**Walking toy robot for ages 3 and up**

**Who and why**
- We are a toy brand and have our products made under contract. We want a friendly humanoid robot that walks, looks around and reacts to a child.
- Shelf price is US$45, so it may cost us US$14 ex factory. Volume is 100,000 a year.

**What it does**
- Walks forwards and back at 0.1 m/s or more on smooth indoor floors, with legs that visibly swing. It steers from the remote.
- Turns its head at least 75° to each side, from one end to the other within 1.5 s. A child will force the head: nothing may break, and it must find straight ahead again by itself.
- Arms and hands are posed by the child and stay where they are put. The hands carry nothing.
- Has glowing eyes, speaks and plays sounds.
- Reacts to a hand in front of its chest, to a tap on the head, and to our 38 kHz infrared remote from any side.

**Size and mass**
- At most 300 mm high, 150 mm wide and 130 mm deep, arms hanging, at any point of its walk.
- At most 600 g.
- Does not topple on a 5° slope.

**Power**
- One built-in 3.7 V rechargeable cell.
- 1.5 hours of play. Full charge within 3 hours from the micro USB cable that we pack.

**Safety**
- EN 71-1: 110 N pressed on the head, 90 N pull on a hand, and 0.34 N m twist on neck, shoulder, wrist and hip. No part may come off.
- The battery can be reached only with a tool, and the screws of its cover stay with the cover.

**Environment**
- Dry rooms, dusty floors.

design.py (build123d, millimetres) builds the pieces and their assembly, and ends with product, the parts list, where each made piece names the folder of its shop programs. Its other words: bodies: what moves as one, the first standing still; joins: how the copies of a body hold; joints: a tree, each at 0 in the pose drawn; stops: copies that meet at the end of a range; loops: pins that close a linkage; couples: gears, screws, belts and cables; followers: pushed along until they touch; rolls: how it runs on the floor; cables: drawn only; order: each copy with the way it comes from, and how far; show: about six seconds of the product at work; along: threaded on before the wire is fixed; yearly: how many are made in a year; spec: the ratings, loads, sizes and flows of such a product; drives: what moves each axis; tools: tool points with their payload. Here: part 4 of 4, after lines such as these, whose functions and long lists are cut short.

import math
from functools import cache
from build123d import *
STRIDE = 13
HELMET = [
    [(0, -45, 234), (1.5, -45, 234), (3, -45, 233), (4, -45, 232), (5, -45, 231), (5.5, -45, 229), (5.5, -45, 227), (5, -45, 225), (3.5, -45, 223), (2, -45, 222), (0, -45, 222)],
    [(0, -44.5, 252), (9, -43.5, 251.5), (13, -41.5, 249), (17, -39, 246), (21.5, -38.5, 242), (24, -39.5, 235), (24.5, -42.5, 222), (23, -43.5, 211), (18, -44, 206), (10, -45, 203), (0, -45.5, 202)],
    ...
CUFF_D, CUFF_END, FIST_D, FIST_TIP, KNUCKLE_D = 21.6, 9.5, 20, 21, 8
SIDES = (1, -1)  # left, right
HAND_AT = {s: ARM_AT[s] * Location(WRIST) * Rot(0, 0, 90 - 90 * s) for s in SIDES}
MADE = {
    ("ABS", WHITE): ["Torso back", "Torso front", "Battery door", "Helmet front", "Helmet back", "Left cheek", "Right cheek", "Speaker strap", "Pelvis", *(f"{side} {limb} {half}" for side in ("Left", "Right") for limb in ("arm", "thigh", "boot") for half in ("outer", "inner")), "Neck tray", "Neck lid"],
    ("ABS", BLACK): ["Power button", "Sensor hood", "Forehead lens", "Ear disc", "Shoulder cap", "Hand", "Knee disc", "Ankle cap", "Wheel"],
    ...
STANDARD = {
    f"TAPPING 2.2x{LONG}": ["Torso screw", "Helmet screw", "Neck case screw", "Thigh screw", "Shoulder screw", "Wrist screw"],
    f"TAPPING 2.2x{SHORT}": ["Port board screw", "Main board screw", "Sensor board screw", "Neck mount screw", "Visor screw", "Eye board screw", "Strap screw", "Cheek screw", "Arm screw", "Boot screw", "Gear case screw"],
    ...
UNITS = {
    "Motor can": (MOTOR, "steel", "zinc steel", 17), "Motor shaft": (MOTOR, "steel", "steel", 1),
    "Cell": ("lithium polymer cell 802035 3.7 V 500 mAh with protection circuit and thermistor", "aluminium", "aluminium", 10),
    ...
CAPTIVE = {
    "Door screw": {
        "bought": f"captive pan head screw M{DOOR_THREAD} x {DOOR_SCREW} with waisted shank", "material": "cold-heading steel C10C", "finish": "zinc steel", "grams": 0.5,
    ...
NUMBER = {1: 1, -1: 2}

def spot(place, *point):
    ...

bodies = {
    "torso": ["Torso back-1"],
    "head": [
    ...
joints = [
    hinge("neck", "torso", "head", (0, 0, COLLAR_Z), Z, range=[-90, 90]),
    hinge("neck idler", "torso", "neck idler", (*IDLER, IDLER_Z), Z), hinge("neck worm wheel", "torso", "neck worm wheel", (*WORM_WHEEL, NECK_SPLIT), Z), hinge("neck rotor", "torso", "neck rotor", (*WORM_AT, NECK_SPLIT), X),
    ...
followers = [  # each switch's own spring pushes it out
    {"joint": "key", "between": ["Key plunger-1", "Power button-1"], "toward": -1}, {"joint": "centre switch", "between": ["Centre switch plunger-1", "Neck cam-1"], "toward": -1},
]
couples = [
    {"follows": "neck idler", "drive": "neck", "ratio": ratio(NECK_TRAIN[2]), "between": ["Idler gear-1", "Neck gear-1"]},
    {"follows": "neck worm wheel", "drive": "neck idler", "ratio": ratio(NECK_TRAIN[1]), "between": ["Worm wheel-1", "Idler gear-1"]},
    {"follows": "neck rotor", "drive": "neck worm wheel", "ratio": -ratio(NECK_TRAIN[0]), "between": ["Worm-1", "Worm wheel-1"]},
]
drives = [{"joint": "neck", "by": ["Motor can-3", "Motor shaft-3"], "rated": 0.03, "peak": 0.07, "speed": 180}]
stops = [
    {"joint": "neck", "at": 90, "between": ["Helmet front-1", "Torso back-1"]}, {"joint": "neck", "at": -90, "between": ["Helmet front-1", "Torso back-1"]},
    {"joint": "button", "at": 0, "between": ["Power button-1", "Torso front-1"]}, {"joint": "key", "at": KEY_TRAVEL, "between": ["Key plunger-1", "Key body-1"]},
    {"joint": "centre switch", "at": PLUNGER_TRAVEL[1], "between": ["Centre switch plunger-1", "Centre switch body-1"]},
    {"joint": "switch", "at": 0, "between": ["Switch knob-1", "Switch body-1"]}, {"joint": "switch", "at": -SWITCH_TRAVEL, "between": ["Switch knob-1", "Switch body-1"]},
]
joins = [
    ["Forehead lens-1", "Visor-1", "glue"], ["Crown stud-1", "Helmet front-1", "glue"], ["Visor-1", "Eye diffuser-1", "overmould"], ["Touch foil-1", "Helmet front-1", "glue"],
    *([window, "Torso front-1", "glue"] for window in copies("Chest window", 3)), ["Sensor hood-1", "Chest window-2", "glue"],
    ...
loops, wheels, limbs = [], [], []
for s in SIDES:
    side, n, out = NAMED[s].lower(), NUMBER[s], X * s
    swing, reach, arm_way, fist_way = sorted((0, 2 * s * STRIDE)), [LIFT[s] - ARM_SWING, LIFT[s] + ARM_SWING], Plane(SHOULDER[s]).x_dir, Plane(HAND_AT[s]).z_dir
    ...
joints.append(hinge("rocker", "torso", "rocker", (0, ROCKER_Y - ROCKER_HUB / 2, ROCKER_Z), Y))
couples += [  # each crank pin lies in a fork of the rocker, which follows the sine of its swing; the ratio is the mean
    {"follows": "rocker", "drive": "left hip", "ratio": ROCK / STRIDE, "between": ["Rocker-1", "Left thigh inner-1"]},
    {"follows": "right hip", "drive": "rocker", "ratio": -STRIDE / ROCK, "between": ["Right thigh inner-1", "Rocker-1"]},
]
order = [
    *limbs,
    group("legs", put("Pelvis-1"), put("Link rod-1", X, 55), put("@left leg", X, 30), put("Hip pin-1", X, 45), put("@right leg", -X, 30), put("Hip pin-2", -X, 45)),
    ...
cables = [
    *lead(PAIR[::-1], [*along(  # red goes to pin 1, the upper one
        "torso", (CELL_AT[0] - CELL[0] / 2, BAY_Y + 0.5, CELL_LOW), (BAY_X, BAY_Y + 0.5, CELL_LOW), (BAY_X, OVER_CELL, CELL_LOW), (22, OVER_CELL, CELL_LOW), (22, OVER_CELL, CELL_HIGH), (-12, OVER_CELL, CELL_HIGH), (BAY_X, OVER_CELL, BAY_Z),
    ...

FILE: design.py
product = {
    "name": "Interactive toy robot",
    "yearly": 100000,
    "pieces": {
        **{name: {"folder": name.lower().replace(" ", "_"), "material": material, "finish": finish} for (material, finish), names in MADE.items() for name in names},
        **{name: {"bought": bought} for bought, names in STANDARD.items() for name in names},
        **{name: dict(zip(("bought", "material", "finish", "grams"), unit)) for name, unit in UNITS.items()},
        **CAPTIVE,
    },
    "bodies": bodies, "joins": joins, "joints": joints, "loops": loops, "couples": couples, "followers": followers, "stops": stops, "drives": drives, "cables": cables, "order": order,
    "rolls": {"along": [0, -1, 0], "wheels": wheels},
    "tools": [{"on": f"Hand-{NUMBER[s]}", "at": spot(HAND_AT[s], 0, 0, FIST_TIP), "payload_kg": 0} for s in SIDES],  # the fists are closed and carry nothing
    "show": [
        {"light": True, "seconds": 0.4},
        {"move": {"left hip": 2 * STRIDE, "roll": 30, "left shoulder": -45, "right shoulder": 30}, "seconds": 1},
        {"move": {"left hip": 0, "roll": 60, "left shoulder": 20, "right shoulder": -35, "neck": 60}, "seconds": 1},
        {"move": {"left hip": 2 * STRIDE, "roll": 90, "left shoulder": -85, "right shoulder": -73, "neck": -60}, "seconds": 1.3},
        {"move": {"left hip": STRIDE, "roll": 200, "left wrist": 70, "right wrist": -70, "neck": 0}, "seconds": 1.2},
        {"move": {"left hip": 0, "roll": 215, "left shoulder": 0, "right shoulder": 0, "left wrist": 0, "right wrist": 0}, "seconds": 1.1},
    ],
    # Its depth changes with the stride. The loads are those of the toy standard EN 71-1: 110 N of pressure, 90 N of pull and 0.34 N m of twist.
    "spec": {
        "size": [132, None, 263], "grams": 450, "volts": 3.7, "run_hours": 1.5,
        "loads": [
            {"on": "Helmet back-1", "newtons": 110, "way": [0, 0, -1], "at": list(HELMET[6][0])},
            {"on": "Hand-1", "newtons": 90, "way": list(Plane(HAND_AT[1]).z_dir), "at": spot(HAND_AT[1], 0, 0, FIST_TIP)},
            *({"joint": joint, "newton_metres": 0.34} for joint in ("neck", "left shoulder", "left wrist", "left hip")),
        ],
    },
}
